Hello,

We build camera equipment to order for outside-broadcast crews, mostly one machine per customer and about twelve a year. They keep asking for a radio-controlled, four-wheel camera dolly with a stabilised head, for following play along a touchline. One person drives and another works the camera, each with their own portable control.

It must carry 13.6 kg. The usual camera package is about 360 mm long and 400 mm high, on a 54 mm wide sliding plate. We need endless pan, tilt from 30° down to 60° up, and 40° of roll each way. The lens should reach at least 1.8 m, with 400 mm of travel in 20 seconds, and the dolly must still creep along at 1.2 m/s with the camera up. With it down we want 4.5 m/s.

The ground is grass, running track and concrete, with 30 mm cable covers and slopes to 5°, where it must stand with the power off. It should turn on a 1.5 m radius, measured at its middle. Expect rain, cut grass and 0 to 40 °C, and keep the picture steady over all of it.

With the camera down it must stay within 1,350 mm long, 850 mm wide and 2,000 mm high for gates and vans. Everything together, controls included, may weigh 110 kg. Our crews' chargers are 48 V; rate the drive supply at 2,400 W and give us 2.5 hours of ordinary work. People stand close by, so a bystander must be able to stop it by hand, and it must stop by itself if the radio link drops.

We have a general machine and fabrication shop with printers and an electronics bench, and jobbing suppliers for castings, forgings, mouldings, composites, profiles, sheet work, gears, springs, circuit boards and finishing.

Regards

# The design

**What the touchline asks of it**

I size the running gear for 100 kg on the wheels, or 245 N a wheel, and take 750 N as the shock load at one wheel. A 5° slope pulls with 100 × 9.81 × sin 5° = 85.5 N. If soft grass resists with 8% of the weight, that adds 78.5 N. The hard part is the camera: 13.6 kg nearly 2 m up, on a base under 850 mm wide. Full speed is therefore only for the lowered camera.

**Two driven, steered axles**

Hub motors would add weight to the wheels and still need gearing. A 63 mm, 1 kW outrunner gives 1.8 N m, while a wheel needs 164 × 0.135 / 4 = 5.5. I put one motor and a bought differential on each axle, inside the sprung chassis.

The reduction is 9:1 in two toothed-belt stages of 20 to 60 teeth. A single stage would need 180 teeth, and at 5 mm pitch that pulley is 286 mm across, larger than the 270 mm tyre. Each axle gives 15 N m, so the tyres push with 30 / 0.135 = 222 N against the 164 N above. At 5 m/s the motors turn at about 3,200 rpm, and 48 V allows 4,800.

Steering one axle only would turn on 1.9 m or more. With both axles steered, a horn angle of 25° sets the inner wheel to about 26° and the outer to 16°, for a radius of 1.0 to 1.2 m. The servo gives 20 N m; whether that turns the tyres on the spot in soft grass is to be tested. The wheel's centre is 94 mm outside the kingpin. Through the 80 mm steering arm and the horn's 70 mm lever, a kerb strike of about 490 N slips the servo's 40 N m overload clutch.

**Suspension that keeps the half-shafts' length**

A rigid frame would pass every cable cover to the mast. Equal double wishbones, 135 mm long, have their pivots straight above and below the half-shaft's inner joint, so the shaft needs no long spline. Travel is 25 mm up and 15 mm down, at about 12 N/mm a wheel. The lowest screw heads are 65 mm above ground, or 40 mm on the bump stops.

The wishbones and uprights are milled from 7075, and the hubs are turned from it. The stub axles are turned from 42CrMo4.

**Soft upward, stiff against tipping**

Eight coil springs of 24.6 N/mm together carry the mast. With 32 kg on them they give 4.4 Hz, and 18 steel-rope loops damp it. Springs alone cannot hold the mast up. Sideways they resist tipping with about 160 N m a radian, while the raised payload alone topples with 13.6 × 9.81 × 1.55 = 207.

A post under the mast therefore slides in a sleeve. The sleeve swings on a ball in the lower plate and stands in a rubber bush 105 mm below. At 1,500 N/mm the bush gives 1,500,000 × 0.105² = 16,500 N m a radian. Bending of the four supporting posts leaves an estimated 6,000.

**A column in three tubes**

One moving tube with 400 mm of travel and the same 107 mm overlap needs a fixed tube that ends 1,080 mm above ground. With the 105 mm of head fittings above it, the camera would ride over 120 mm higher on fast runs. Two moving tubes of 225 mm each give 450 mm.

The profiles are extruded 6063 with screw ports in their corners. Three dies are much tooling for twelve masts a year, but they give straight thin tubes that bolt at the ends. Extrusions scatter more than a slide can bear, so each of the 32 acetal pads has a shim behind it, chosen from the measured tubes, for 0.1 mm of play a side.

One 24 V gear motor rides on the middle tube and turns two Tr16x4 screws through spur gears. At 230 rpm the head rises 30 mm/s. The drive lifts 440 N at the head; even 30 kg up there is 294 N. The screws hold the load at rest, and a spring-applied brake guards against vibration.

**Direct drive for the picture**

Gear play would show in the picture, so the stator and magnet ring sit directly on each axis. Pan and roll have 1.25 N m each. Two shorter motors, one on each side of the camera, share 1.5 N m for tilt. With 133 N of payload, that holds an error of balance of 9 mm in roll and 11 mm in tilt. The camera, its plate, the bar under it and the pan arm all slide, so the crew can balance the head in all three axes.

A slip ring frees the pan. Roll and tilt have stop pins, so that the leads cannot be wound up.

The pan arm and yoke are cored sand castings in A356 with 4 mm walls. Machining from solid would leave no closed way for the leads. With about 19 kg hanging from the arm, its thin part sees 19 × 9.81 × 0.129 = 24 N m. On about 2,100 mm³ that is 11 MPa at rest.

**Plates, sheet and prints for twelve a year**

The chassis is 6061 plate, laser-cut or milled, then drilled and tapped in its edges, with dowels to line up the gearbox cheeks. Covers are 2 mm 5052, cut and bent. Shrouds, boxes and clamps are printed in ASA or PETG, because no mould pays at this number. Bumpers are routed HDPE. Wheels, dampers, differentials, half-shafts, bearings, belts, motors, radio, joystick and monitor are bought.

**Power, leads and stopping**

The 48 V, 15 Ah pack lies in the floor between the axles. Two 1,000 W drives and the 360 W converter make 2,360 W. Its 720 Wh allow 288 W on average over 2.5 hours; what ordinary work draws must still be added up. The gimbal has its own two 98 Wh packs, so the camera does not drop when the dolly is stopped.

A button on the mast, 0.69 m above ground, cuts drives, steering and lift. A lost signal brakes first and then opens the contactor. The brakes give 2 × 1.5 × 9 / 0.135 = 200 N at the tyres.

Slack loops cross the isolator. The lift motor's lead stands in a rolling loop 285 mm long, where the stroke needs 210.

**Building and servicing it**

Each gearbox is built up from its motor cheek, and its belts go on before the second cheek closes it. Suspension, electronics and covers follow. The mast is built on its isolator as a unit, lowered in and screwed from below. The gimbal is built from pan to tilt and balanced last. The pack is charged in place; to take it out, the dolly must stand on blocks.

**Check against the request**

- Payload 13.6 kg, 54 mm plate: held by the motors, with 11 MPa in the arm at rest. Shock on arm, yoke and column must be worked out before the load test.
- Speed: 5 m/s low and 1.5 m/s raised, met by calculation.
- Lens: 2.01 m, with 450 mm in 15 s, met.
- Head: endless pan, 35° down to 70° up, 45° of roll each way, met with the usual camera once its hand grip is off.
- Turning: at most about 1.2 m, met.
- Cable covers: 40 mm of clearance at worst, met.
- Slope: 200 N of brake against 85.5 N, met. Tipping there would take a centre of mass 0.289 / tan 5° = 3.3 m up.
- Size: 1,193 × under 750 × 1,729 mm with the wheels straight, and about 800 wide at full lock, met.
- Mass: budgeted at 78 kg in all, but the pieces add up to about 92 kg with the usual camera and 102 kg with the full payload. The limit is 110 kg, but the cables aren't in that sum: add them, and weigh the first one.
- Supply: 48 V for the dolly, met; the gimbal's 22.8 V packs need a charger of their own, which stays open: the buyer must agree, or we add a 48 V adapter. The dolly's pack and its fuse pass 60 A, or 2,880 W, against the 2,400 W asked for.
- 2.5 hours, rain, grass and temperature: to be tested. The hood and the front deck breathe through slots 8 mm wide, as in the rear deck, because open 22 mm vents would also admit a finger. Slots may pass less air, so the cooling at 40 °C has to be tested with them. Rain can fall between the decks onto the converter's fuse, the contactor and the controllers; they need a roof, as the board has.
- Hand stop and lost-signal stop: provided; to be tested. From 5 m/s the brakes need 100 × 5² / (2 × 200) = 6.3 m on the level, and about 11 m down a 5° slope, so the buyer must say how close people stand, and the speed near them must be limited to suit.
- Steady picture: to be tested. The chassis bounces at about 4 Hz, close to the isolator, so the damping matters: their joint motion must be worked out, and springs or ropes changed to suit, before release.

Some other weak spots stay open. The full payload uses 4 of the isolator's 10 mm of downward travel; packing under the springs must win them back. Play in the raised column may let the lens rock by an estimated 4 mm each way, unless sprung pads take it up. At full lock on the bump stop, a rear tyre passes the side member by only about 4 mm, so the member must be cut back there. Every mast needs its shims measured and chosen.

design.py (build123d, millimetres) builds the pieces and their assembly, and ends with product, the parts list, where each made piece names the folder of its shop programs. Its other words: bodies: what moves as one, the first standing still; joins: how the copies of a body hold; joints: a tree, each at 0 in the pose drawn; flexible: thin and springy; stops: copies that meet at the end of a range; loops: pins that close a linkage; couples: gears, screws, belts and cables; rolls: how it runs on the floor; springs: their two ends; cables: drawn only; order: each copy with the way it comes from, and how far; show: about six seconds of the product at work; along: threaded on before the wire is fixed; prop: only held or worked on; bends: pressed aside as the other moves; in_place: wound, tied or threaded where it sits; carries: the load of its use; yearly: how many are made in a year; spec: the ratings, loads, sizes and flows of such a product; drives: what moves each axis; tools: tool points with their payload. Part 1 of 8:

FILE: design.py
"""Remote camera dolly: a four-wheel sprung chassis, a spring and rope isolator, a three-stage lift and a three-axis gimbal, with its console and radio."""
import math
from functools import cache

from build123d import *


def polar(radius, angle):
    return radius * math.cos(math.radians(angle)), radius * math.sin(math.radians(angle))


def ring(diameter, count, start=0):
    """Points evenly spaced on a bolt circle."""
    return [polar(diameter / 2, start + 360 * k / count) for k in range(count)]


def four(x, y):
    return [(x, y), (-x, y), (-x, -y), (x, -y)]


# Fasteners, by thread: ISO 4762, ISO 7380, ISO 10642, ISO 4026, ISO 4035, ISO 7040, ISO 273
# Screws in tapped metal, lock nuts and set screws go in with medium thread locker.
PITCH = {3: 0.5, 4: 0.7, 5: 0.8, 6: 1, 8: 1.25, 12: 1.75}
CLEAR = {3: 3.4, 4: 4.5, 5: 5.5, 6: 6.6, 8: 9}
CAP_HEAD = {3: (5.5, 3, 2.5), 4: (7, 4, 3), 5: (8.5, 5, 4), 6: (10, 6, 5), 8: (13, 8, 6)}  # diameter, height, key
BUTTON_HEAD = {3: (5.7, 1.65, 2), 4: (7.6, 2.2, 2.5), 5: (9.5, 2.75, 3), 6: (10.5, 3.3, 4), 8: (14, 4.4, 5)}
SUNK_HEAD = 2.24  # head diameter over thread diameter
THIN_NUT = {6: (10, 3), 8: (13, 4)}  # across flats, height
LOCK_NUT = (18, 10.8, 14.6)  # M12: across flats, hexagon, overall
INSERT_L, CLINCH_HOLE = 8, 5.4
LEAD_IN = 0.5  # chamfer on seats, bores and shaft ends
PRESS = 0.02  # a seat is this much under its bearing, ISO 286 N7
X, Y, Z = Vector(1, 0, 0), Vector(0, 1, 0), Vector(0, 0, 1)
SIDES = (1, -1)
CUT = Mode.SUBTRACT

# Axle modules. Their x runs from the axle toward the middle of the chassis; end B is end A turned half round.
WHEELBASE, AXLE_Z, TYRE_R = 830, 135, 135
AXLES = [Pos(-WHEELBASE / 2, 0, 0), Pos(WHEELBASE / 2, 0, 0) * Rot(0, 0, 180)]
FLOOR_Z, FLOOR_T = 71, 5
BED = FLOOR_Z + FLOOR_T

# Wheel: 5 inch kart rim, bead seat 127, three M8 on a 58 circle. Heights count outward from the kingpin.
RIM_WEB, WHEEL_PCD, RIM_PILOT = (85, 93), 58, 40
RIM_SECTION = [(20, 85), (59, 85), (60, 24, 6), (67, 15), (73, 15), (73, 18), (63.5, 18), (63.5, 170), (73, 170), (73, 173, 1.4), (66, 173, 2), (60.5, 163, 6), (57, 93, 6), (20, 93)]
RIM_RIB = [(38, 92), (58, 92), (60, 140), (53, 104)]
TYRE_SECTION = [(63.5, 18), (74, 18), (100, 9, 36), (TYRE_R, 24, 36), (TYRE_R, 164, 36), (100, 179, 36), (74, 170), (63.5, 170),
                (63.5, 162), (76, 162), (100, 172, 26), (129, 160, 28), (129, 28, 28), (100, 16, 26), (76, 26), (63.5, 26)]
HUB_BEARING, HUB_BEARING_AT, HUB_SPACER = (17, 35, 10), (31, 51), 10  # 6003
HUB_D, HUB_FROM, HUB_KEY, HUB_KEY_AT = 76, 71, (5, 16), 82
HUB_KEYWAY = (HUB_KEY[0] + 0.04, HUB_BEARING[0] / 2 + 2.3)  # DIN 6885: width, depth from the axis
STUB_SECTION = [(0, 14.5), (5.49, 14.5), (5.99, 15), (5.99, 28), (11, 28), (11, 31), (8.5, 31), (8.5, 91.5), (8, 92), (4.7, 92), (4.7, 95), (6, 95), (6, 110.5), (4.7, 112), (0, 112)]
WASHER_M6, WASHER_M12 = (6.4, 12, 1.6), (13, 24, 2.5)

# Suspension: equal wishbones, so the half-shaft keeps its length
PIVOT_Y, KINGPIN_Y, ARM_RISE = 60, 195, 43
ARM_L = KINGPIN_Y - PIVOT_Y
ARM_Z = (AXLE_Z - ARM_RISE, AXLE_Z + ARM_RISE)
DROOP, BUMP = -6.5, 10.5  # degrees at the wishbone: 15 down and 25 up at the wheel
ARM_T, ARM_HALF, ARM_END = 16, 36.9, 110
LOWER_HALF = [(ARM_HALF, -8, 2), (ARM_HALF, 16, 8), (22, 72, 12), (22, 100, 3), (11, ARM_END)]
LOWER_WINDOW = [(-22, 14), (22, 14), (7, 72), (-7, 72)]
LOWER_JOINT, LOWER_EYE = (19, 9), (27, 22, 1.5, 17)  # GE8: outside, width. The eye round it: outside, neck, and the lip that takes the wheel's load, with its bore
UPPER_ARM = [(-ARM_HALF, -8, 2), (ARM_HALF, -8, 2), (ARM_HALF, 14, 8), (11, ARM_END, 2), (-9, ARM_END, 2), (-9, 30, 12), (-ARM_HALF, 12, 4)]
UPPER_WINDOW = [(-1, 14), (27, 14), (11.5, 70), (-1, 70)]
BUSH = (8, 10, 10, 15, 1)  # bore, outside, length, flange, flange thickness
PIVOT_PLATE_X, PIVOT_PLATE_T, PIVOT_SCREW_Z, PIVOT_WAIST = 43, 10, (121, 149), 52
PIVOT_PLATE = [(35, BED), (72, BED, 3), (72, 102, 6), (PIVOT_WAIST, 108, 7), (PIVOT_WAIST, 162, 7), (72, 168, 6), (72, 190, 8), (35, 190)]
PIN_GRIP = 2 * PIVOT_PLATE_X + PIVOT_PLATE_T + 0.2
BALL_JOINT, TIE_END = (8, 24, 9, 15.88, 12, 42), (6, 18, 6.75, 12.7, 9, 30)  # rod ends: bore, eye, eye width, ball, ball width, reach
UPRIGHT_W, UPRIGHT_H, UPRIGHT_BLOCK, UPRIGHT_BOSS, UPRIGHT_END, UPRIGHT_THROAT = 54, 68, (8, 31), 48, 66, 30
EAR_W, EAR_T, BALL_SPACER = 24, 15, 3
CIRCLIP_GROOVE = (37, 61, 1.6)  # DIN 472, 35: diameter, from, width
YOKE_D, YOKE_HUB, YOKE_PIN_AT, YOKE_EAR, CROSS_PIN, HALF_SHAFT_D = 25, (13, 28), 21, (7.5, 6), 6, 14
PLUNGE = 1.5  # each way: the inner yoke's pin slides in a slot of the differential's output

# Coil-overs, end A and end B
DAMPER_X, DAMPER_FOOT_Y, DAMPER_TOP_Y, DAMPER_TOP_Z, DAMPER_EYE = -28, 150, 90, (330, 252), (12.05, 19, 11.8)
DAMPER_SLEEVE, DAMPER_SPACER_D = (8.2, 12, 12), 20  # each eye turns on a sleeve that an M8 screw clamps
DAMPER_COLLAR, DAMPER_SEAT = 70, 26  # from the eyes to the spring's ends
ROAD_SPRING = [(5, 34, 9, 10.5), (5, 34, 8.5, 10.5)]  # wire, outside, working coils, squeeze at ride height; 12 N/mm at each wheel
TOWER_X, TOWER_T, TOWER_SCREW_Z = -14, 8, (228, 258)
TOWER_HALF = [[(0, 200), (44, 200, 6), (50, 275, 20), (102, 316, 10), (102, 342, 10), (66, 342, 8), (52, 326, 8), (0, 326)],
              [(0, 200), (44, 200, 6), (50, 228, 12), (102, 240, 10), (102, 264, 10), (44, 272, 8), (0, 272)]]

# Steering
STEER = 25
STEER_ARM_TIP, STEER_ARM_T, STEER_SCREW_AT, STEER_FOOT = (80, -15), 10, (14, 25), 37
STEER_ARM = [(27, -3), (27, 31), (STEER_FOOT, 31, 2), (STEER_FOOT, 7, 2), (89, -7, 8), (89, -25, 8), (74, -25, 8)]
SERVO_X, SERVO_BODY, SERVO_H, SERVO_PCD, SERVO_DISC = 150, (-27, 75, 24), 47, 30, (40, 7)
SERVO_FEET = [(x, s * 16) for x in (-17, 65) for s in SIDES]
HORN_TIP = (STEER_ARM_TIP[0] - SERVO_X, KINGPIN_Y + STEER_ARM_TIP[1] - ARM_L)
HORN_HALF = [(21, 0), (21, 19, 10), (-66, 56, 9), (-80, 51, 6), (-80, 36, 6), (-34, 0, 12)]
TIE_SPACER, TIE_ROD_L = 2.5, 95
TIE_Z = AXLE_Z + STEER_ARM_T / 2 + TIE_SPACER + TIE_END[4] / 2

# Gearbox: two stages of 5 mm GT3 belt, 20 to 60 teeth, each with an idler on its back that is set in a slot. The axle belt pulls 314 N rated and 628 N at the peak
BELT_PITCH, PINION_TEETH, WHEEL_TEETH = 5, 20, 60
BELT_W, BELT_Y, BELT_TEETH, BELT_SIDES = (15, 25), (14.5, -9.5), (111, 81), (1.17, -0.57)  # motor stage, axle stage; the belt's back and root from its pitch line
PINION_R, WHEEL_R = (n * BELT_PITCH / (2 * math.pi) for n in (PINION_TEETH, WHEEL_TEETH))
BELT_CENTRES, BELT_ANGLES = (172.05, 94.59), (-6, 60)
IDLER_D, IDLER_ALONG, IDLER_SLOT, IDLER_FOOT = 30, (90, 72), 8, (20, 2)
LAYSHAFT = tuple(Vector(0, AXLE_Z) + Vector(polar(BELT_CENTRES[1], BELT_ANGLES[1])))[:2]
MOTOR = tuple(Vector(LAYSHAFT) + Vector(polar(BELT_CENTRES[0], BELT_ANGLES[0])))[:2]
CHEEK_IN, CHEEK_T, CHEEK_SKIN, CHEEK_TOP, CHEEK_ARCH = 25, 10, 1.5, 272, 166
CHEEK_NOSE, CHEEK_SLOPE, CHEEK_END = (-85, 193), (70, 168), (260, 246)
CHEEK_OUT, CHEEK_MID = CHEEK_IN + CHEEK_T, CHEEK_IN + CHEEK_T / 2
CHEEK = [(CHEEK_NOSE[0], BED), (52, BED), (52, CHEEK_ARCH, 12), (236, CHEEK_ARCH, 12), (236, BED), (CHEEK_END[0], BED), (*CHEEK_END, 16), (CHEEK_SLOPE[1], CHEEK_END[1]), (CHEEK_SLOPE[0], CHEEK_TOP, 4),
         (TOWER_X + TOWER_T, CHEEK_TOP), (TOWER_X + TOWER_T, CHEEK_NOSE[1], 7), (*CHEEK_NOSE, 6)]
CHEEK_POCKETS = [[(70, 176), (174, 176), (174, 214), (112, 214), (112, 251), (70, 262)], [(-58, 93), (42, 93), (42, 111), (-58, 111)], [(-34, 158), (34, 158), (34, 183), (-34, 183)], [(14, 237), (62, 237), (62, 257), (14, 257)]]
CHEEK_FEET, CHEEK_HEADS = (-68, 20, 248), (190, 230)  # screws from the floor and from the deck
CHEEK_DOWEL, CHEEK_DOWEL_X, CLOCK_HOLE = (4, 12), (-45, 42), 4.2  # they line the two cheeks up on the floor: the inner one fits closely, the outer one only clocks its cheek, in a wider hole
GUARD_SCREW_X, NOSE_SCREW_X, ARCH_SCREW_X = (20, 55), -50, (180, 216)
DIFF_BEARING, LAY_BEARING = (20, 32, 7), (12, 28, 8)  # 6804, 6001
LAY_KEY, MOTOR_KEY = (4, 16), (3, 10)
HUBS_MEET = 5  # the layshaft's two pulleys meet here
MOTOR_D, MOTOR_L, MOTOR_PCD, MOTOR_SHAFT, MOTOR_PILOT = 63, 84, 44, (10, 92), 22
BRAKE_D, BRAKE_L, BRAKE_PCD, BRAKE_HUB_AT, BRAKE_DISC, BRAKE_HUB = 87, 42.3, 72, 14, (6, 12), (24, 24)
SHROUDS, SHROUD_T, SHROUD_LUG, SHROUD_LUG_ANGLES = [(90, 51), (69, 91)], 2, (12, 4), (145, -54)  # brake, motor: bore, length; lug: diameter, foot
SHROUD_VENT_W, SHROUD_VENT_ANGLES, SHROUD_NOTCH = 4, range(205, 290, 20), [(8, 27), (11, 13)]  # slots underneath, too narrow for a finger; the way for the lead: width, depth
BRACKET_X, BRACKET_Z, BRACKET_DROP = -68, (140, 180), (0, 20)


def belt_circles(stage, idler_y, offset=0):
    """Centre and radius of what the belt runs round: the large pulley at the origin, the idler, whose radius counts as negative, and the small pulley at +x."""
    return [(Vector(0, 0), WHEEL_R + offset), (Vector(IDLER_ALONG[stage], idler_y), offset - IDLER_D / 2 - BELT_SIDES[0]), (Vector(BELT_CENTRES[stage], 0), PINION_R + offset)]


def belt_spans(circles):
    """Start, end and outward normal of each free span."""
    spans = []
    for (a, ra), (b, rb) in zip(circles, circles[1:] + circles[:1]):
        normal = (b - a).normalized().rotate(Axis.Z, math.degrees(math.acos((ra - rb) / (b - a).length)))
        spans.append((a + normal * ra, b + normal * rb, normal))
    return spans


@cache
def idler_y(stage):
    """Where the idler draws the belt taut."""
    low, high = IDLER_D / 2, WHEEL_R
    while high - low > 0.001:
        circles = belt_circles(stage, (low + high) / 2)
        spans = belt_spans(circles)
        wraps = [math.radians(spans[k - 1][2].get_angle(spans[k][2])) for k in (1, 2)]
        length = sum((b - a).length for a, b, _ in spans) + (2 * math.pi + wraps[0] - wraps[1]) * WHEEL_R - wraps[0] * circles[1][1] + wraps[1] * PINION_R
        low, high = ((low + high) / 2, high) if length > BELT_TEETH[stage] * BELT_PITCH else (low, (low + high) / 2)
    return round(low, 2)


def idler_spot(stage, shift=0):
    """The idler's centre on the cheek."""
    return tuple(Vector((LAYSHAFT, (0, AXLE_Z))[stage]) + Vector(IDLER_ALONG[stage], idler_y(stage) + shift).rotate(Axis.Z, BELT_ANGLES[stage]))[:2]


def damper_length(end, angle=0):
    y, z = polar(DAMPER_FOOT_Y - PIVOT_Y, angle)
    return math.hypot(PIVOT_Y + y - DAMPER_TOP_Y, DAMPER_TOP_Z[end] - ARM_Z[0] - z)


def spring_length(end):
    return round(damper_length(end) - DAMPER_COLLAR - DAMPER_SEAT)

# Floor, side walls and covers
WALL_Y, WALL_T, WALL_X, DECK_Z, SHEET_T = 140, 8, (-238, 245), 248, 2
WALL_OUT, WALL_MID = WALL_Y + WALL_T, WALL_Y + WALL_T / 2
WALL_FEET, WALL_POCKETS, WALL_SKIN = (-200, -70, 70, 200), [(-130, -34), (-28, 70), (76, 174)], 2
FLOOR_QUARTER = [(500, 50, 6), (470, 72, 10), (330, 72, 20), (240, WALL_OUT, 4)]
HOOD_X, HOOD_Z, HOOD_ANGLE, HOOD_HALF, HOOD_WAY_Z = (-355, -242), 360, 40, WALL_OUT + SHEET_T, 300
FRONT_DECK_X, REAR_DECK_X, DECK_SCREW_X = -90, (95, 245), (-225, -105, 110, 230)
FRONT_LOUVRE_X, HOOD_LOUVRE_X, HOOD_LOUVRE_Y, HOOD_LOUVRE_EDGE = (-204, -106), (-335, -256), range(-96, 97, 16), 24  # the last keeps the slots off the hood's slanted sides
LOUVRE_X, LOUVRE_Y, LOUVRE_W = (160, 230), range(46, 130, 16), 8  # too narrow for a finger
PANEL_END, PANEL_STEP, PANEL_SCREWS = -128, (75, 178), [(-222, 204), (-175, 204), (-175, 156), (-141, 124)]
GUARD_PLAY, UNDER_GUARD_X, UNDER_GUARD_LEAN, UNDER_GUARD_WINGS = 0.5, 60, 10, (66, 224)
GUARD_HALF = CHEEK_OUT - GUARD_PLAY
MEMBER_T, CROSS_X, CROSS_T, CROSS_SCREW_Z, MEMBER_SCREWS = 4, 303, 15, (262, 290), [(195, 222), (228, 222), (212, 180)]  # at full lock the tyre clears the member by 9, and by 4 on the bump stop
SIDE_MEMBER = [(180, 160, 8), (330, 174, 12), (345, 234, 30), (327, 302, 6), (277, 300, 10), (180, 240, 8)]
CROSS_MEMBER = [(WALL_OUT, 226), (WALL_OUT, 302), (0, 302), (0, 272), (44, 272, 8), (44, 226, 4)]
CROSS_POCKET, BOSS_WASHER = ((52, 122), (233, 295)), (8.5, 42, 5)  # the pockets lie behind
CHARGE_AT = (25, 288)
SWITCH_AT, PANEL_HOLE = (125, 62), 22.3

# Bumpers and their carriers, in the axle module's frame, end A and end B
BUMPER_X, BUMPER_T, CARRIER_Z, CARRIER_T = -155, 20, 237, 8
BUMPER_HALF = [[(55, 148, 40), (184, 170, 10), (184, 292, 9), (160, 292, 12), (104, 255, 40)], [(55, 128, 40), (160, 146, 10), (160, 268, 9), (138, 268, 12), (86, 228, 40)]]
BUMPER_SCREW_Z, BUMPER_WASHER, SMALL_WASHER = (167, 214), (6.5, 32, 3), (6.5, 20, 2)
BRACKET_T, CARRIER_SCREW_X = 12, (-120, -42)
BRACKET_MID = CHEEK_OUT + BRACKET_T / 2
BRACKET = [(BUMPER_X, 152), (-90, 126, 10), (-52, 126, 6), (-52, 215, 6), (-24, 215, 4), (-24, CARRIER_Z), (BUMPER_X, CARRIER_Z)]
BRACKET_WINDOW = [(-133, 158), (-83, 138), (-83, 218), (-133, 218)]
CARRIER_HALF = [[(BUMPER_X, 180, 3), (10, 178, 6), (10, 146, 6), (-50, 146, 14), (-50, 84, 14), (-22, 84, 6)], [(BUMPER_X, 158, 3), (-50, 158, 8), (-50, 84, 14), (-22, 60, 10)]]
CARRIER_POCKET_X, CARRIER_RIM = (BUMPER_X + 8, -58), 8  # underneath
CARRIER_HOLES = [(x, s * 110) for x in (-68, -100) for s in SIDES]

# Aerial box on the front tower, in the axle module's frame
AERIAL_BOX_Z, AERIAL_HALF, AERIAL_WALL, AERIAL_FOOT_Y, AERIAL_LID_X = 326, 46, 3, 25, (-20, -17)
AERIAL_BOX = [(-17, 326), (57, 326), (57, 385), (37, 472), (7, 478), (7, 464), (-17, 464)]
AERIAL_ROOM = [(-17, 330), (54, 330), (54, 385), (34.5, 466), (10, 466), (10, 461), (-17, 461)]
GUSSET, GUSSET_T, GUSSET_SCREW_Z = [(TOWER_X + TOWER_T, 294), (0, 294), (46, AERIAL_BOX_Z), (TOWER_X + TOWER_T, AERIAL_BOX_Z)], 12, 306
AERIAL_LID_SCREWS = [(s * 39, z) for s in SIDES for z in (380, 454)]
AERIAL_SPOTS, AERIAL_LEAN, AERIAL_L = [(15, 36), (28, 12), (15, -12), (28, -36)], (105, 105, 270, 300), 102
RECEIVER, RECEIVER_AT = (16, 44, 56), (45, 0, 334)

# Power and control
BATTERY, BATTERY_FEET = (280, 124, 104), four(110, 50)
PLUG_BAY = ((96, 140), (36, 62), 50)  # the step in the pack's corner that its power and charge plugs stand on
HATCH, HATCH_T, HATCH_SCREWS = (312, 136), 3, [(s * 149, y) for s in SIDES for y in (-48, 0, 48)]
TRAY_Z, TRAY_T, TRAY, TRAY_PILLARS = 184, 3, (144, 126), four(135, 105)
TRAY_TOP = TRAY_Z + TRAY_T
CONTROLLER, CONTROLLER_AT, CONTROLLER_EARS = (70, 56, 36), [(-35, 25), (47, -18)], 35
CONVERTER, CONVERTER_AT, CONVERTER_EARS = (56, 70, 30), (-110, 45), 42
CONTACTOR, CONTACTOR_AT, CONTACTOR_EARS = (36, 40, 44), (22, 75), 27
FUSE, FUSE_AT, FUSE_EARS = (24, 44, 22), [(118, 0), (-20, 88)], 29
TRAY_WAY, GRIP_AT, GRIP_Z, GRIP_T, GRIP_WAYS = (110, 90), (-22, -42), 245, 10, {6: -10, 4: 10, 3: -17}  # each cable's diameter and place in the cord grip
BOARD, BOARD_AT, BOARD_HOLES, BOARD_STANDOFF, PCB_T = (96, 64), (-82, -52), four(43, 27), 8, 1.6
ROOF, ROOF_T, ROOF_SKIRT, ROOF_STANDOFF = (102, 75), 2, 7, 45  # it keeps rain and grass off the lacquered board
ROOF_Z = TRAY_TOP + BOARD_STANDOFF + PCB_T + ROOF_STANDOFF
TRAY_UNITS = [*((p, CONTROLLER_EARS) for p in CONTROLLER_AT), (CONVERTER_AT, CONVERTER_EARS), (CONTACTOR_AT, CONTACTOR_EARS), *((p, FUSE_EARS) for p in FUSE_AT)]
TRAY_UNIT_SCREWS = [(x, y + s * ears) for (x, y), ears in TRAY_UNITS for s in SIDES]
TRAY_BOARD_SCREWS = [(BOARD_AT[0] + x, BOARD_AT[1] + y) for x, y in BOARD_HOLES]
POST_D, POST_HOLE, POSTS = 25, 25.2, [(x, s * y) for x, y in ((-50, 105), (63, 78)) for s in SIDES]
POST_FOOT = (18, 160)  # below its brace a post is only pushed or pulled, and is turned down: diameter, length
BRACE_T, BRACE_SCREW_X = 8, (-74, 0, 76)  # a brace on each wall holds two posts at mid-height
BRACE = [(-86, WALL_OUT + 3, 2), (90, WALL_OUT + 3, 2), (83, 59, 16), (43, 59, 16), (32, 122, 12), (-24, 122, 8), (-31, 86, 15), (-70, 86, 15)]

# Isolator, in the mast's frame
MAST_X = -25
MAST = Pos(MAST_X, 0, 0)
PLATE_T, LOWER_TOP, UPPER_TOP = 12, 405, 530
LOWER_Z, UPPER_Z = LOWER_TOP - PLATE_T, UPPER_TOP - PLATE_T
PLATE_QUARTER = [(157, 50), (82, 125)]
PLATE_WINDOW = [(104, 38), (58, 86)]
SPRING_SPOTS = four(139, 38) + four(58, 108)
SEAT_D, SEAT_T, SEAT_PIN = 24, 8, (17, 12, 24)  # pin: root, tip, length
# The eight soft springs only float the mast: 24.6 N/mm under 32 kg is 4.4 Hz, and the ropes damp it. The full payload sinks it 4 mm.
# The keel holds it upright. The post slides in a sleeve that swings on a ball in the lower plate and stands in a rubber bush 105 below:
# 1500 N/mm there gives 16500 N m a radian, or about 6000 with the bending of the posts, over ten times what the raised mast with its full payload asks. The bush is also the buffer.
DECK_SPRING = (2.2, 22, 10, 12.5)  # wire, outside, working coils, squeeze
DECK_SPRING_L = UPPER_Z - LOWER_TOP - 2 * SEAT_T
ROPE_D, ROPE_Z, ROPE_DEPTH, ROPE_SCREW_IN, ROPE_BULGE, ROPE_PITCH = 5, 7, 15, 8, 42, (24, 34)
HEAVE, ROCK = 10, 5
GUIDE_BEARING, GUIDE_BALL = (35, 55, 20), (47, 25)  # GE35: bore, outside, width; ball, ball width
GUIDE_Z, GUIDE_LIP, RETAINER, RETAINER_PCD = LOWER_TOP, 50, (76, 12), 66
GUIDE_FLANGE, GUIDE_PCD, GUIDE_BODY = (62, 10), 46, 36
SLEEVE_ENDS, SLEEVE_HEAD, SLEEVE_GROOVE, SLIDE_BUSH = (-125, 22), 42, (33, 1.6), (24, 27, 20)  # from the ball; DIN 471, 35
BUFFER_T, STOP_WASHER_T = 4, 5
POST_ENDS = (SLEEVE_ENDS[0] - HEAVE - BUFFER_T, SLEEVE_ENDS[1] + HEAVE + BUFFER_T)  # of the post's stem
KEEL_Z, KEEL_BUSH, KEEL_BOSS, KEEL_ARM, KEEL_EYE = 300, (80, 36), 100, 30, 45
KEEL_POSTS = [(x - MAST_X, y) for x, y in POSTS]
STOP_AT, STOP_BOX, STOP_WALL, STOP_FEET = (10, 93), (60, 60, 120), 3, [(22, 22), (-22, -22)]  # on the upper plate, behind the column
LINK_X, LINK_Y, LINK_Z, LINK_POST_D = 33, -62, 428, 16
LINK_GAP = TIE_END[4] / 2 + TIE_SPACER
LINK_BLOCK, LINK_BLOCK_T, LINK_BLOCK_SCREWS = [(2, 388, 2), (88, 388, 2), (88, 449, 8), (18, 449, 16)], 15, (20, 70)

# Lift column: outer, middle and inner tube
TUBES, TUBE_WALL, TUBE_CORNER, PORT_IN, PORT_BOSS, TUBE_GROOVE = [(186, 116), (170, 100), (154, 84)], 3, 8, 6, 10.2, (46, 3, 1)
TUBE_Z = [(UPPER_TOP, 905), (573, 923), (601, 1058)]
STROKE, COLLAR_T, GUIDE_T = 225, 7, 8  # each stage
SLIDE_CLEAR = 0.5  # a side: collars and guides only hold the pads, and stay clear of the tubes from -20 to 60 C
GLIDE, GLIDE_IN, GLIDE_PLAY = (20, 20, 3), 22, 0.1  # acetal pads between the tubes: width, length along the wall, lip; from the corners; a side, set by the shims
SHIM = (10, 16, 1.4)  # DIN 988 ring behind each pad: bore, outside, thickness. It is chosen from 1 to 1.8, in steps of 0.1, to suit the measured tubes, and goes in with a dab of grease
SHIM_POCKET = (SHIM[1] + 0.2, 1)  # in the pad's back: diameter, depth
TUBE_GAP = (TUBES[0][0] - TUBES[1][0]) / 2 - TUBE_WALL
CARRIER_PLATE_Z, CARRIER_PLATE_T, NUT_CARRIER_T = 553, 12, 8
LIFT_FACE = CARRIER_PLATE_Z + CARRIER_PLATE_T
NUT_CARRIER_Z = TUBE_Z[2][0] - GUIDE_T - NUT_CARRIER_T
GUIDE_OPENING = {1: [(76, 28), (62, 44)], 2: [(70, 24), (59, 38)]}
GEAR_MODULE, GEAR_TEETH, GEAR_W, GEAR_HUB, GEAR_L, GEAR_SCREW_Z = 1.5, 32, 10, 24, 20, 14.5
SCREW_X = GEAR_MODULE * GEAR_TEETH
LEAD_SCREW, LEAD_NUT, NUT_PCD = (16, 4, 272), (22, 30, 38, 10), 30  # Tr16x4: diameter, lead, length; nut body, its length, flange, its thickness
NUT_PLATE_Z, NUT_PLATE_T, NUT_RODS, ROD_D = LIFT_FACE + STROKE + LEAD_NUT[1] - 8, 8, [(-SCREW_X, s * 32) for s in SIDES], 8
NUT_PLATE = [(-66, -20), (-57, -37), (-17, -37), (-17, -26), (-26, -17), (-31, -9), (-31, 24), (-39, 37), (-57, 37), (-66, 20)]
LIFT_MOTOR, LIFT_PCD = (56, 50, 52, 140), 44  # gearbox diameter and length, motor diameter and length with its brake and encoder
SENSOR_L, SENSOR_AT = 45, [(-14, 42), (-33, -22)]
LIFT_WAY, CABLE_BUSH = (-12, -34), 12
# The motor's lead is tied to a post that ends at mid-stroke, and stands over it in a loop that rolls as the motor rises
LEAD_POST, LEAD_POST_AT, TIE_REACH, TIE_W, LEAD_TIES_Z = (8, 58), (-22, -32), 6.2, 3.6, (838, 872)
LEAD_EXIT, LEAD_LOOP_Z = (9, 18), 915  # where it leaves the motor's top; the middle of the loop's bend, with the lift down

# Cable duct, its red clamp, and the column's head
DUCT_X, DUCT_WAY, DUCTS, DUCT_Z = -125, (-119, 0), [(45, 2), (40, 2)], [(UPPER_TOP, 1020), (533, 1043)]
CLAMP_TOP, CLAMP_HALF, CLAMP_EAR, CLAMP_SCREW_Y, CLAMP_SCREW_Z, STRAP_T = 666, 76, 43, 34, (547, 581, 615, 649), 9
SADDLE_FRONT, SADDLE_END, SADDLE_FEET, SOCKET_AT, SOCKET_SCREWS = -112, -58, [(-80, s * 67) for s in SIDES], (-60, 553), four(9, 9)
SADDLE_STEP, SADDLE_BEVEL = (83, 571, 585), 6  # its wider foot: half width, top, top of the slope
SOCKET_BACK, SERVICE_WAY = (12, 6), (-100, -44)  # the socket's body behind its flange; where its leads go down through the plate
RED_ARM_Y, RED_ARM_FOOT, RED_ARM_SCREW_Z, STRIP_T, STRIP_END = (-76, -60), (60, -68), (633, 650), 5, 110
RED_ARM = [(SADDLE_END, 588), (48, UPPER_TOP), (72, UPPER_TOP), (72, 551), (-50, 625), (STRIP_END, 625), (STRIP_END, 657), (SADDLE_END, 657)]
PLUG_AT, PLUG_FLANGE, PLUG_SCREWS, PLUG_HOLE = (-20, 544), (26, 3), four(10, 10), 18  # the lift's M16 socket, IEC 61076-2-106
PLUG_THREAD, PLUG_ELBOW = (16, 0.75, 8), (18, 20, 34)  # diameter, pitch, length; diameter, reach from the socket's end, length
PLUG_FACE = -TUBES[0][1] / 2
PLUG_BACK = PLUG_FACE + TUBE_WALL + 1
HEAD, HEAD_Z, HEAD_PLATE_T, HEAD_SCREW = (162, 94), 953, 10, (7, 1009)
CORNER_RIB, CORNER_BAND = (10, 1.2), (1013, 1022)  # the strips down the corners of the sleeve: width, height; the band across them
HEAD_TOP = TUBE_Z[2][1] + HEAD_PLATE_T
CAP_D, CAP_Z, CAP_FLANGE_T, CAP_SCREWS, DUCT_SCREW_Z, DUCT_WAY_Z = 54, 1012, 6, [(s * 27, z) for s in SIDES for z in (970, 1000)], 1034, 1049


def ports(stage):
    return four(TUBES[stage][0] / 2 - PORT_IN, TUBES[stage][1] / 2 - PORT_IN)

# Gimbal motors. z = 0 is the shaft's output face, the motor lies below it
LONG, SHORT = 18, 10  # stator stacks: pan and roll, tilt
STATOR, WINDING, ROTOR = (70, 51), (66, 53.6, 5), (49.8, 40, 2)  # outside, inside, overhang at each end
FRONT_BEARING, FRONT_BALL, REAR_BEARING = (40, 52, 7), 3.5, (30, 42, 7)  # 6808, 6806
BARREL_D, BARREL_BORE, BARREL_FROM, BARREL_TO = 94, 84, -4, -43.8
STACK_TOP, COVER_AT, COVER_T, SHAFT_BORE, OUTPUT_PCD, COVER_PCD, BARREL_SCREW_Z = -17, -26, 6, 16, 28, 76, -12
BOARD_GROMMET, COVER_BUSH, LINK_BUSH_L = 5, 8, 18  # the bore that holds the slip ring's core; cable bushes
ENCODER_RING, DRIVER_D, DRIVER_AT, DRIVER_HOLE, LID_AT = (30, 40, 4), 83.6, -41.6, 8, -44
DRIVER_TURN, DRIVER_WAY, STATOR_WAY = -120, (23, -6), (0, -28.5)  # the holes for the cables in board and cover
BUS_ANGLES, BUTTON_ANGLE, SOCKET_R = (25, 78, 131, 184), 270, 25  # four bus sockets and one for a button, on the board's back, under the lid
WAVE_WASHER = (47.2, 51.8, 1)  # as fitted: it preloads both bearings with 100 N, and the front one floats in its seat
SHAFT_DOWEL, SHAFT_DOWELS = (3, 10), ring(OUTPUT_PCD, 2)  # they centre and clock each link on its shaft
# Gimbal links, in the mast's frame
TILT_Z, PAN_FACE, ROLL_FACE, TILT_FACE = 1510, 1196, 200, 96
PAN_BODY, PAN_NECK, PAN_FOOT, PAN_FOOT_PCD = (100, 1128), 74, (108, 8), 90
NECK_BORE = 64  # room for the sockets on the pan driver's back
CAST_WALL, CAST_DRAFT = 4, 1
ARM_PATH, ARM_BENDS = [(-156, 1228), (172, 1228), (226, 1350), (225, 1482)], (34, 90)
ARM_ROWS = [(0, 26, 40), (0.48, 26, 40), (0.6, 40, 50), (0.68, 44, 54), (0.79, 42, 54), (0.88, 38, 52), (0.92, 38, 54), (0.98, 54, 63), (1, 54, 66)]  # along the path, thick, wide
ARM_NECK = ARM_ROWS[-3]  # from here the arm flares backward into the roll motor's barrel
ARM_PAD = [(0.1, 6, 30), (0.2, 26, 46), (0.86, 26, 46), (0.96, 6, 30)]  # the block on the back of the slant: along it, thick, wide
ARM_RIB, RIB_BEHIND = [(0.24, 9, 40), (0.28, 9, 54), (0.76, 9, 54), (0.8, 9, 40)], 22  # the rib on each of its flanks
PAN_HUB, PAN_HUB_FLOOR, PAN_LID, PAN_LID_SCREWS = (88, 39), 7, (96, 84, 6), four(20, 31)  # hub: outside, the well for its screws
PAN_TRIM, ARM_FLATS, ARM_FLAT_X, STOP_TUBE = 70, (1216, 1240), (-60, 128), (10, 11.96, 23)  # the arm slides forward through the hub, to balance the pan axis
STOP_TUBE_HOLE = 12  # the tube is set in it with retaining compound
ARM_SLOT, ARM_SLOT_W, RUN_OUT = [(1, 0), (PAN_TRIM - 1, 0)], STOP_TUBE_HOLE + 2, 10  # the cored slot under the arm; the radius at the ends of its milled flats
PAN_HUB_TOP = ARM_FLATS[1] - 0.5  # the lid bears on the arm, and clamps it
PAN_LEVER = (PAN_HUB[0] / 2 - ARM_ROWS[0][2] / 2, 48)  # it bears on the arm's flank, and takes up its side play: thread, handle
YOKE_PATH, YOKE_BEND = [(20, 138), (186, 138)], 40
YOKE_CUFF = [(30, 23, 54), (68, 23, 54), (72, 20, 44)]  # the step beside each tilt motor: along x, thick, high
YOKE_BAR, YOKE_BOSS, YOKE_FLANGE = (22, 46), (56, 44, 173, 192), (88, 1.5)  # boss: outside, opening, from, floor; flange: outside, slope of its front. The camera has 171 to swing in
ROLL, ROLL_STOP, ROLL_STOP_OUT, ROLL_STOP_R = 50, (6, 12), 5, 36  # a dowel in the roll motor's face runs in a slot of the flange, so that the leads cannot be wound up; the controller stays 5 degrees short
TILT, TILT_STOP, TILT_STOP_R, TILT_SLOT_DEPTH = 140, (5, 22), 31, 4  # likewise a dowel in one cage post runs in a slot of the tilt motor's face
ROLL_SLOT_W, TILT_SLOT_W = ROLL_STOP[0] + 1, TILT_STOP[0] + 1
POST_T, POST_X, POST_Z, POST_BOSS, POST_KNOB = 18, (-22, 8), (-146, 170), 52, (18, 10)
CAGE_IN, BAR_Z, BAR_SCREW_X = TILT_FACE - POST_T, (-98, -73), (-14, 0)
CAGE_TRIM, CAMERA_SHIFT = (-54, 30), 15  # to balance the camera, the bar is set up or down the posts, and the plate along the bar
BALANCE_UP, BALANCE_BACK = 5, 9  # the settings of bar and camera that put their centre of mass on the tilt axis
TILT_WORK = (-35, 70)  # with this camera in the cage
LOCK_R, LOCK_GAP, LOCK_KNOB = 36, 0.5, (14, 5)  # thumb screws, run in against the motors' faces for loading and transport
TILT_LOCK_AT, ROLL_LOCK_AT = (sum(POST_X) / 2, LOCK_R), (0, LOCK_R)  # the roll lock stands over the yoke's boss, behind the camera's swing
CAMERA_PLATE, CAMERA_PLATE_T, PLATE_SCREWS, SHOE_SCREWS = ((-48, 86), (-40, 40)), 10, [(-7, s * 22) for s in SIDES], [(x, s * 33) for x in (-38, 18) for s in SIDES]
SHOE_Z = BAR_Z[1] + CAMERA_PLATE_T
SHOE, SLIDE_Z, SLIDE_FOOT, SLIDE_NECK, SLIDE_OUT, LEVER_AT = ((-66, 28), (-42, 42), (SHOE_Z, -47)), (-57, -50, -46), 27, 22, 125, (-58, -53.5)  # the camera's sliding plate and its shoe
SLIDE_BACK, SLIDE_FORE = 15, 40  # the camera can be set this far, to balance it
CATCH_X, CATCH_PIN, CATCH_DEPTH, CATCH_PULL = -55, 4, 3, 4  # a sprung pin runs in a closed groove of the sliding plate, so the camera cannot fall out
SENSOR_BOX, SENSOR_BOX_X, SENSOR_EARS = (74, 38, 58), 47, 25
LENS_Z, ROD_Z, ROD_SPACING = 45, -52, 60  # 15 mm lightweight rods
PACK_X, PACK_Z, SPINE_HALF, PACK_T, PACK_SCREWS = (-222, -92), (1102, 1195), 14, 40, [(-212, 1170), (-102, 1115)]
MOUNT_D, MOUNT_ANGLE, MOUNT_SCREW_Z, POD_Z, POD_ANGLES = 116, 35, (1143, 1172), (1080, 1126), (-90, 0)
POD_PANEL_Z, POD_BUTTON, POD_WAY = 1160, (32, -52, 1145), (-33, 1118)  # the button that stops the gimbal's motors; the way for its lead into the pan body

# Camera operator's console. CONSOLE stands on the ground; DESK is its sloping top face.
CONSOLE, DESK_H, DESK_SLOPE = Pos(-293, -598, 0) * Rot(0, 0, -36), 65, 11.5
DESK = CONSOLE * Pos(0, 0, DESK_H) * Rot(DESK_SLOPE, 0, 0)
DESK_HALF, DESK_L, DESK_FRONT_H = 100, 330, 54
DESK_OUT = DESK_HALF + 2 * SHEET_T
RAIL, RAIL_T, RAIL_SCREWS = [(-10, -26, 3), (320, -26, 3), (320, 4, 3), (262, 4, 3), (246, -8, 6), (206, -8, 4), (200, 26, 5), (104, 26, 8), (88, 4, 8), (-10, 4, 3)], 6, [(30, -17), (170, -17), (290, -17)]
RAIL_GRIP = [(112, 0), (190, 0), (190, 17), (112, 17)]
STICK_BOX, STICK_Y, STICK_SCREWS = ((-45, 45), (62, 256)), 112, [(s * 36, y) for s in SIDES for y in (74, 244)]
ROCKER_X, ROCKER_Z, EYE_Z = 72, -32, -24
ROCKER_SCREWS, ROCKER_BUSH = [(s * 13, 0) for s in SIDES], 10  # each rocker's lead goes through a bush between its two screws
CLIP_SCREW, CLIP_END, CLIP_T, CLIP_WAYS = (0, 12), 46, 8, [s * 7 for s in SIDES]  # the screw near the front edge holds a clip for those leads
MONITOR, MONITOR_AT, MONITOR_SCREWS = (248, 34, 190), (-4, 316, 300), [(s * 18, 322) for s in SIDES]
WING_PLANE, WING_T, WING_SCREW_Y = Pos(0, 302, 143) * Rot(50, 0, 0), 3, (14, 52)
WING_HALF = [(45, -12, 6), (105, 10, 6), (126, 72, 6), (100, 100, 6), (50, 94, 6)]
WING_WINDOW = [(56, 54), (112, 68), (96, 90), (56, 82)]
BRACKET_FEET = [(s * 11, y) for s in SIDES for y in (280, 296)]
MONITOR_BRACKET = [(-21, 110), (21, 110), (21, 190), (36, 214), (36, 335), (-36, 335), (-36, 300), (-72, 300), (-72, 220), (-21, 170)]

# Driver's radio. RADIO_TRAY is the tray's top face.
TRAY_LIP_H, TRAY_SLOPE = 50, 30
RADIO_TRAY = Pos(114, -594, TRAY_LIP_H) * Rot(0, 0, -37) * Rot(TRAY_SLOPE, 0, 0)
RADIO_TRAY_HALF = [(0, -2), (115, -8, 6), (173, 34, 8), (172, 200, 20), (155, 222, 10), (110, 222, 3), (108, 92, 16), (68, 66, 5), (67, 42, 4)]
RADIO_HALF = [(66, 43, 4), (67, 67, 4), (107, 93, 16), (108, 250, 12), (66, 278, 8)]
TRAY_HOLES, RADIO_SCREWS, STRAP_POSTS = [(s * x, 21) for s in SIDES for x in (26, 72)], [(s * 49, 35) for s in SIDES], [(s * 96, 44) for s in SIDES]
LEG_X, LEG_T, LEG_SCREW_Y, LEG_Y, LEG_TOE = 142, 14, (62, 172), (40, 195), 64
STRAP_EYE_Z, STRAP_RING = 57, (32, 1.6)
TRAY_SLOTS = [((x0, y0), (x1, y0 + (x0 - x1) * 0.9)) for x0, y0, x1 in ((128, 10, 106), (148, 22, 112), (164, 58, 118), (164, 84, 118), (164, 110, 118), (164, 136, 118), (164, 166, 122))]


def at(point, z=Z, x=None):
    """A place with its z axis along z."""
    z = Vector(z).normalized()
    x = Vector(x) if x is not None else Y if abs(z.X) > 0.99 else X
    return Location(Plane(point, x - z * x.dot(z), z))


def across_y(half):
    """A whole outline from its half at +x."""
    return [*half, *((-p[0], *p[1:]) for p in reversed(half) if p[0])]


def across_x(half):
    """A whole outline from its half at +y."""
    return [*half, *((p[0], -p[1], *p[2:]) for p in reversed(half) if p[1])]


def centred(size, grow=0):
    return (-size[0] / 2 - grow, size[0] / 2 + grow), (-size[1] / 2 - grow, size[1] / 2 + grow)


def outline(points, plane=Plane.XY, radius=0):
    """A sketch through corners (x, y) or (x, y, corner radius)."""
    if sum(a[0] * b[1] - a[1] * b[0] for a, b in zip(points, [*points[1:], points[0]])) < 0:
        points = points[::-1]
    with BuildSketch() as sketch:
        Polygon(*(p[:2] for p in points), align=None)
        for p in points:
            if r := p[2] if len(p) > 2 else radius:
                fillet(sketch.vertices().sort_by_distance((*p[:2], 0))[0], r)
    return plane * sketch.sketch


def section(points):
    """Half a section (radius, z), to be revolved about z."""
    return outline(points, Plane.XZ)


def level(z):
    return Plane.XY.offset(z)


def disc(diameter, z0, z1, *spots, mode=Mode.ADD):
    """Feature: a round boss, or a round recess, from z0 to z1."""
    with Locations(*((*p, (z0 + z1) / 2) for p in spots or [(0, 0)])):
        Cylinder(diameter / 2, abs(z1 - z0), mode=mode)


def block(xs, ys, zs, radius=0, mode=Mode.ADD):
    """Feature: a pad or a pocket with round upright corners."""
    corners = [(xs[0], ys[0]), (xs[1], ys[0]), (xs[1], ys[1]), (xs[0], ys[1])]
    extrude(outline(corners, level(min(zs)), radius), abs(zs[1] - zs[0]), mode=mode)


def stud(diameter, length, *places):
    """Feature: a round boss that stands on each place."""
    with Locations(*places):
        Cylinder(diameter / 2, length, align=(Align.CENTER, Align.CENTER, Align.MIN))


def holes(diameter, depth, *places, mouth=0):
    """Feature: a hole under each place, with a 90 degree countersink of diameter mouth."""
    with Locations(*places):
        Cylinder(diameter / 2, depth, align=(Align.CENTER, Align.CENTER, Align.MAX), mode=CUT)
        if mouth:
            Cone(diameter / 2, mouth / 2, (mouth - diameter) / 2, align=(Align.CENTER, Align.CENTER, Align.MAX), mode=CUT)


def sunk_holes(thread, depth, *places):
    """Feature: clearance holes for countersunk screws."""
    holes(CLEAR[thread], depth, *places, mouth=round(SUNK_HEAD * thread, 2))


def on(z, spots, way=Z):
    """Places on the face at height z."""
    return [at((*p, z), way) for p in spots]


def slot(a, b, width, z0, z1):
    """Feature: a slot with round ends, between the centres a and b."""
    run = Vector(b) - Vector(a)
    with BuildSketch(Plane((Vector(a) + Vector(b)) / 2 + Z * z0, run, Z)) as sketch:
        SlotCenterToCenter(run.length, width)
    extrude(sketch.sketch, z1 - z0, mode=CUT)

def setting_slot(thread, a, b, z0, z1):
    """Feature: a slot in which a screw can be set from a to b, where it meets the ends."""
    inset = (Vector(b) - Vector(a)).normalized() * (CLEAR[thread] - thread) / 2
    slot(Vector(a) + inset, Vector(b) - inset, CLEAR[thread], z0, z1)


def hexagon(flats, z):
    with BuildSketch(level(z)) as sketch:
        RegularPolygon(flats / 2, 6, major_radius=False)
    return sketch.sketch


def flange(a, b, thickness, corners, up=-1, z=0):
    """Feature: a square bend, inner radius one thickness, on the edge a to b of a sheet whose underside is at z. The sheet lies to the left of a to b.
    corners: the flange's free corners (along the edge, height from the end of the bend)."""
    run = Vector(b) - Vector(a)
    along = run.normalized()
    out = along.cross(Z)
    centre = Vector(a) + Z * (z + (2 * thickness if up > 0 else -thickness))
    with BuildSketch(Plane(centre, out, -along)) as bend:
        Circle(2 * thickness)
        Circle(thickness, mode=CUT)
        Rectangle(2 * thickness, 2 * thickness, align=(Align.MIN, Align.MAX if up > 0 else Align.MIN), mode=Mode.INTERSECT)
    extrude(bend.sketch, run.length, dir=along)
    wall = outline([(0, 0), *((p[0], up * p[1], *p[2:]) for p in corners), (run.length, 0)], Plane(centre + out * thickness, along, out))
    extrude(wall, thickness, dir=out)


# Standard parts
@cache
def make_cap_screw(d, length):
    head, height, key = CAP_HEAD[d]
    with BuildPart() as screw:
        revolve(section([(0, -length), (0.4 * d, -length), (d / 2, 0.1 * d - length), (d / 2, 0), (head / 2, 0), (head / 2, 0.9 * height), (0.45 * head, height), (0, height)]), Axis.Z)
        extrude(hexagon(key, height), -0.55 * height, mode=CUT)
    return screw.part


@cache
def make_button_screw(d, length):
    head, height, key = BUTTON_HEAD[d]
    with BuildPart() as screw:
        revolve(section([(0, -length), (0.4 * d, -length), (d / 2, 0.1 * d - length), (d / 2, 0), (head / 2, 0), (head / 2, 0.2 * height), (0.41 * head, 0.65 * height), (0.65 * key, height), (0, height)]), Axis.Z)
        extrude(hexagon(key, height), -0.6 * height, mode=CUT)
    return screw.part


@cache
def make_sunk_screw(d, length):
    head = SUNK_HEAD * d
    with BuildPart() as screw:
        revolve(section([(0, -length), (0.4 * d, -length), (d / 2, 0.1 * d - length), (d / 2, (d - head) / 2), (head / 2, 0), (0, 0)]), Axis.Z)
        extrude(hexagon(BUTTON_HEAD[d][2], 0), -0.4 * d, mode=CUT)
    return screw.part


@cache
def make_set_screw(d, length):
    with BuildPart() as screw:
        revolve(section([(0, -length), (0.38 * d, -length), (d / 2, 0.12 * d - length), (d / 2, 0), (0, 0)]), Axis.Z)
        extrude(hexagon(d / 2, 0), -0.4 * d, mode=CUT)
    return screw.part


@cache
def make_thin_nut(d):
    flats, height = THIN_NUT[d]
    with BuildPart() as nut:
        extrude(hexagon(flats, 0), height)
        disc(d, 0, height, mode=CUT)
    return nut.part


@cache
def make_lock_nut():
    flats, body, height = LOCK_NUT
    with BuildPart() as nut:
        extrude(hexagon(flats, 0), body)
        disc(flats - 1, body, height)
        disc(12, 0, height, mode=CUT)
    return nut.part


@cache
def make_sleeve(bore, outside, length):
    """A plain ring: washer, magnet ring, or a coil spring as fitted."""
    with BuildPart() as sleeve:
        disc(outside, 0, length)
        disc(bore, 0, length, mode=CUT)
    return sleeve.part


@cache
def make_spacer(bore, outside, length):
    with BuildPart() as spacer:
        disc(outside, 0, length)
        chamfer(spacer.edges().filter_by(GeomType.CIRCLE), 0.3)
        disc(bore, 0, length, mode=CUT)
    return spacer.part


@cache
def make_insert(d, length=INSERT_L):
    with BuildPart() as insert:
        disc(d + 1, -length, 0)
        disc(d, -length, 0, mode=CUT)
    return insert.part


@cache
def make_clinch_nut():
    """M4; z = 0 is the sheet's far face."""
    with BuildPart() as nut:
        disc(7.9, 0, 2)
        disc(CLINCH_HOLE, -0.9, 0)
        disc(4, -0.9, 2, mode=CUT)
    return nut.part


@cache
def make_grommet(hole, bore, sheet):
    rim = hole / 2 + 2
    with BuildPart() as grommet:
        revolve(section([(bore / 2, -2 * sheet), (rim, -2 * sheet, 1), (rim, -sheet), (hole / 2, -sheet), (hole / 2, 0), (rim, 0), (rim, sheet, 1), (bore / 2, sheet)]), Axis.Z)
    return grommet.part


@cache
def make_cable_bush(hole, length):
    with BuildPart() as bush:
        disc(hole, -length, 0)
        disc(hole + 3, 0, 1)
        holes(hole - 2, length + 1, at((0, 0, 1)), mouth=hole - 1)
    return bush.part


@cache
def make_bearing_ring(size, outer, ball=0):
    """ball: for a ring that only its balls hold, their diameter; they are drawn as one with the outer ring"""
    bore, outside, width = size
    split = bore + 0.32 * (outside - bore)
    with BuildPart() as race:
        disc(outside if outer else split, 0, width)
        disc(split + 0.4 if outer else bore, 0, width, mode=CUT)
        if ball:
            with Locations((0, 0, width / 2)):
                Torus(split / 2 + ball / 4, ball / 2 + 0.03 * (not outer), mode=Mode.ADD if outer else CUT)
    return race.part


@cache
def make_key(width, length):
    """DIN 6885 A, lying along x on z = 0."""
    with BuildPart() as key:
        with BuildSketch():
            SlotOverall(length, width)
        extrude(amount=width)
    return key.part


@cache
def make_pin(d, length):
    with BuildPart() as pin:
        disc(d, -length / 2, length / 2)
        chamfer(pin.edges().filter_by(GeomType.CIRCLE), 0.4)
    return pin.part


@cache
def make_circlip(bore, outside, thickness, gap):
    with BuildPart() as clip:
        disc(outside, 0, thickness)
        disc(bore, 0, thickness, mode=CUT)
        block((0, outside), (-gap / 2, gap / 2), (0, thickness), mode=CUT)
    return clip.part


@cache
def make_pillar(d, length, thread, depth):
    """A round post, tapped at both ends."""
    with BuildPart() as pillar:
        disc(d, 0, length)
        chamfer(pillar.edges().filter_by(GeomType.CIRCLE), LEAD_IN)
        holes(thread, depth, at((0, 0, length)), at((0, 0, 0), -Z))
    return pillar.part


@cache
def make_rod_end(size):
    """The eye lies flat about z; the shank points to -y. M8 is male, M6 female."""
    d, eye, width, ball, _, reach = size
    with BuildPart() as end:
        disc(eye, -width / 2, width / 2)
        fillet(end.edges().filter_by(GeomType.CIRCLE), 1)
        stud(d if d == 8 else 10, reach - eye / 2 + 1, at((0, -reach, 0), Y))
        if d == 6:
            extrude(at((0, -reach, 0), Y) * hexagon(11, 0), 5)
            holes(d, 13, at((0, -reach, 0), -Y))
        Sphere(ball / 2 + 0.03, mode=CUT)
    return end.part


@cache
def make_ball(bore, ball, width):
    with BuildPart() as part:
        Sphere(ball / 2)
        Box(ball, ball, width, mode=Mode.INTERSECT)
        disc(bore, -width, width, mode=CUT)
    return part.part


# Wheels
@cache
def make_tyre():
    with BuildPart() as tyre:
        revolve(section(TYRE_SECTION), Axis.Z)
    return tyre.part


@cache
def make_rim():
    with BuildPart() as rim:
        revolve(section(RIM_SECTION), Axis.Z)
        for angle in range(30, 360, 60):
            extrude(Rot(0, 0, angle) * section(RIM_RIB), 1.5, both=True)
        holes(8.5, 8, *on(RIM_WEB[1], ring(WHEEL_PCD, 3, 60)))
    return rim.part


@cache
def make_valve():
    with BuildPart() as valve:
        disc(7, 0, 8)
        extrude(hexagon(10, 8), 12)
    return valve.part


@cache
def make_hub():
    with BuildPart() as hub:
        disc(HUB_D, HUB_FROM, RIM_WEB[0])
        disc(RIM_PILOT - 0.1, RIM_WEB[0], RIM_WEB[1])
        rims = hub.edges().filter_by(GeomType.CIRCLE).group_by(Axis.Z)
        chamfer(rims[0] + rims[-1], LEAD_IN)
        holes(HUB_BEARING[0], RIM_WEB[1], at((0, 0, RIM_WEB[1])), mouth=HUB_BEARING[0] + 2 * LEAD_IN)
        holes(8, RIM_WEB[0], *on(RIM_WEB[0], ring(WHEEL_PCD, 3, 60)))
        block((0, HUB_KEYWAY[1]), (-HUB_KEYWAY[0] / 2, HUB_KEYWAY[0] / 2), (HUB_FROM, RIM_WEB[1]), mode=CUT)
    return hub.part


def key_seat(radius, z, size):
    """The place of a key on the +x side of a shaft along z."""
    return at((radius - 0.6 * size[0], 0, z), X, Z)


@cache
def make_stub_axle():
    with BuildPart() as axle:
        revolve(section(STUB_SECTION), Axis.Z)
        add(key_seat(HUB_BEARING[0] / 2, HUB_KEY_AT, HUB_KEY) * make_key(*HUB_KEY), mode=CUT)
        holes(4, YOKE_D, at((0, YOKE_D / 2, YOKE_PIN_AT), Y))
    return axle.part


# Suspension
@cache
def make_upright():
    """z is the wheel's axis, y the kingpin."""
    with BuildPart() as upright:
        block((-UPRIGHT_W / 2, UPRIGHT_W / 2), (-UPRIGHT_H / 2, UPRIGHT_H / 2), UPRIGHT_BLOCK, 12)
        disc(UPRIGHT_BOSS, UPRIGHT_BLOCK[1], UPRIGHT_END)
        for s in SIDES:
            block((-EAR_W / 2, EAR_W / 2), (s * (UPRIGHT_H / 2 - EAR_T), s * UPRIGHT_H / 2), (-EAR_W / 2, UPRIGHT_BLOCK[0]), 2)
            holes(8, EAR_T, at((0, s * UPRIGHT_H / 2, 0), s * Y))
        disc(UPRIGHT_THROAT, UPRIGHT_BLOCK[0], UPRIGHT_END, mode=CUT)
        holes(HUB_BEARING[1] - PRESS, UPRIGHT_END - HUB_BEARING_AT[0], at((0, 0, UPRIGHT_END)), mouth=HUB_BEARING[1] + 2 * LEAD_IN)
        disc(CIRCLIP_GROOVE[0], CIRCLIP_GROOVE[1], sum(CIRCLIP_GROOVE[1:]), mode=CUT)
        holes(5, 14, *(at((UPRIGHT_W / 2, 0, z), X) for z in STEER_SCREW_AT))
    return upright.part


def wishbone_pivot():
    """Feature: the way for the pivot pin along x, with a seat for a bush at each end."""
    ends = [at((s * ARM_HALF, 0, 0), s * X) for s in SIDES]
    holes(8.5, 2 * ARM_HALF, ends[0])
    holes(BUSH[1], BUSH[2] + 2, *ends, mouth=BUSH[1] + 2 * LEAD_IN)


@cache
def make_upper_wishbone():
    """x is the pivot, y points to the wheel. Its rod end sets the camber, and carries no weight."""
    with BuildPart() as arm:
        extrude(outline(UPPER_ARM), ARM_T / 2, both=True)
        extrude(outline(UPPER_WINDOW, radius=6.5), ARM_T / 2, both=True, mode=CUT)
        wishbone_pivot()
        holes(8, 23, at((0, ARM_END, 0), Y))
    return arm.part


@cache
def make_lower_wishbone():
    """It carries the corner's weight, so its ball sits in an eye of the arm itself, pressed in from below against a lip. It fits left and right."""
    (seat, width), (eye, neck, lip, bore) = LOWER_JOINT, LOWER_EYE
    with BuildPart() as arm:
        extrude(outline(across_y(LOWER_HALF)), ARM_T / 2, both=True)
        extrude(outline(LOWER_WINDOW, radius=6.5), ARM_T / 2, both=True, mode=CUT)
        block((-neck / 2, neck / 2), (ARM_END, ARM_L), (-width / 2, width / 2 + lip))
        disc(eye, -width / 2, width / 2 + lip, (0, ARM_L))
        fillet([e for e in arm.edges().filter_by(Axis.Z) if ARM_END + 1 < e.center().Y < ARM_L - 1], 7)
        disc(bore, -ARM_T / 2, ARM_T / 2, (0, ARM_L), mode=CUT)
        holes(seat - PRESS, width, at((0, ARM_L, -width / 2), -Z), mouth=seat + 2 * LEAD_IN)
        wishbone_pivot()
        holes(8, 18, *(at((s * (DAMPER_X + DAMPER_SLEEVE[2] / 2), DAMPER_FOOT_Y - PIVOT_Y, 0), -s * X) for s in SIDES))
    return arm.part


@cache
def make_ball_race(outside, width, ball):
    """The outer ring of a spherical plain bearing."""
    with BuildPart() as race:
        disc(outside, -width / 2, width / 2)
        Sphere(ball / 2 + 0.03, mode=CUT)
    return race.part


@cache
def make_bush():
    bore, outside, length, rim, thickness = BUSH
    with BuildPart() as bush:
        disc(outside, thickness - length, 0)
        disc(rim, 0, thickness)
        disc(bore + 0.04, -length, thickness, mode=CUT)
    return bush.part
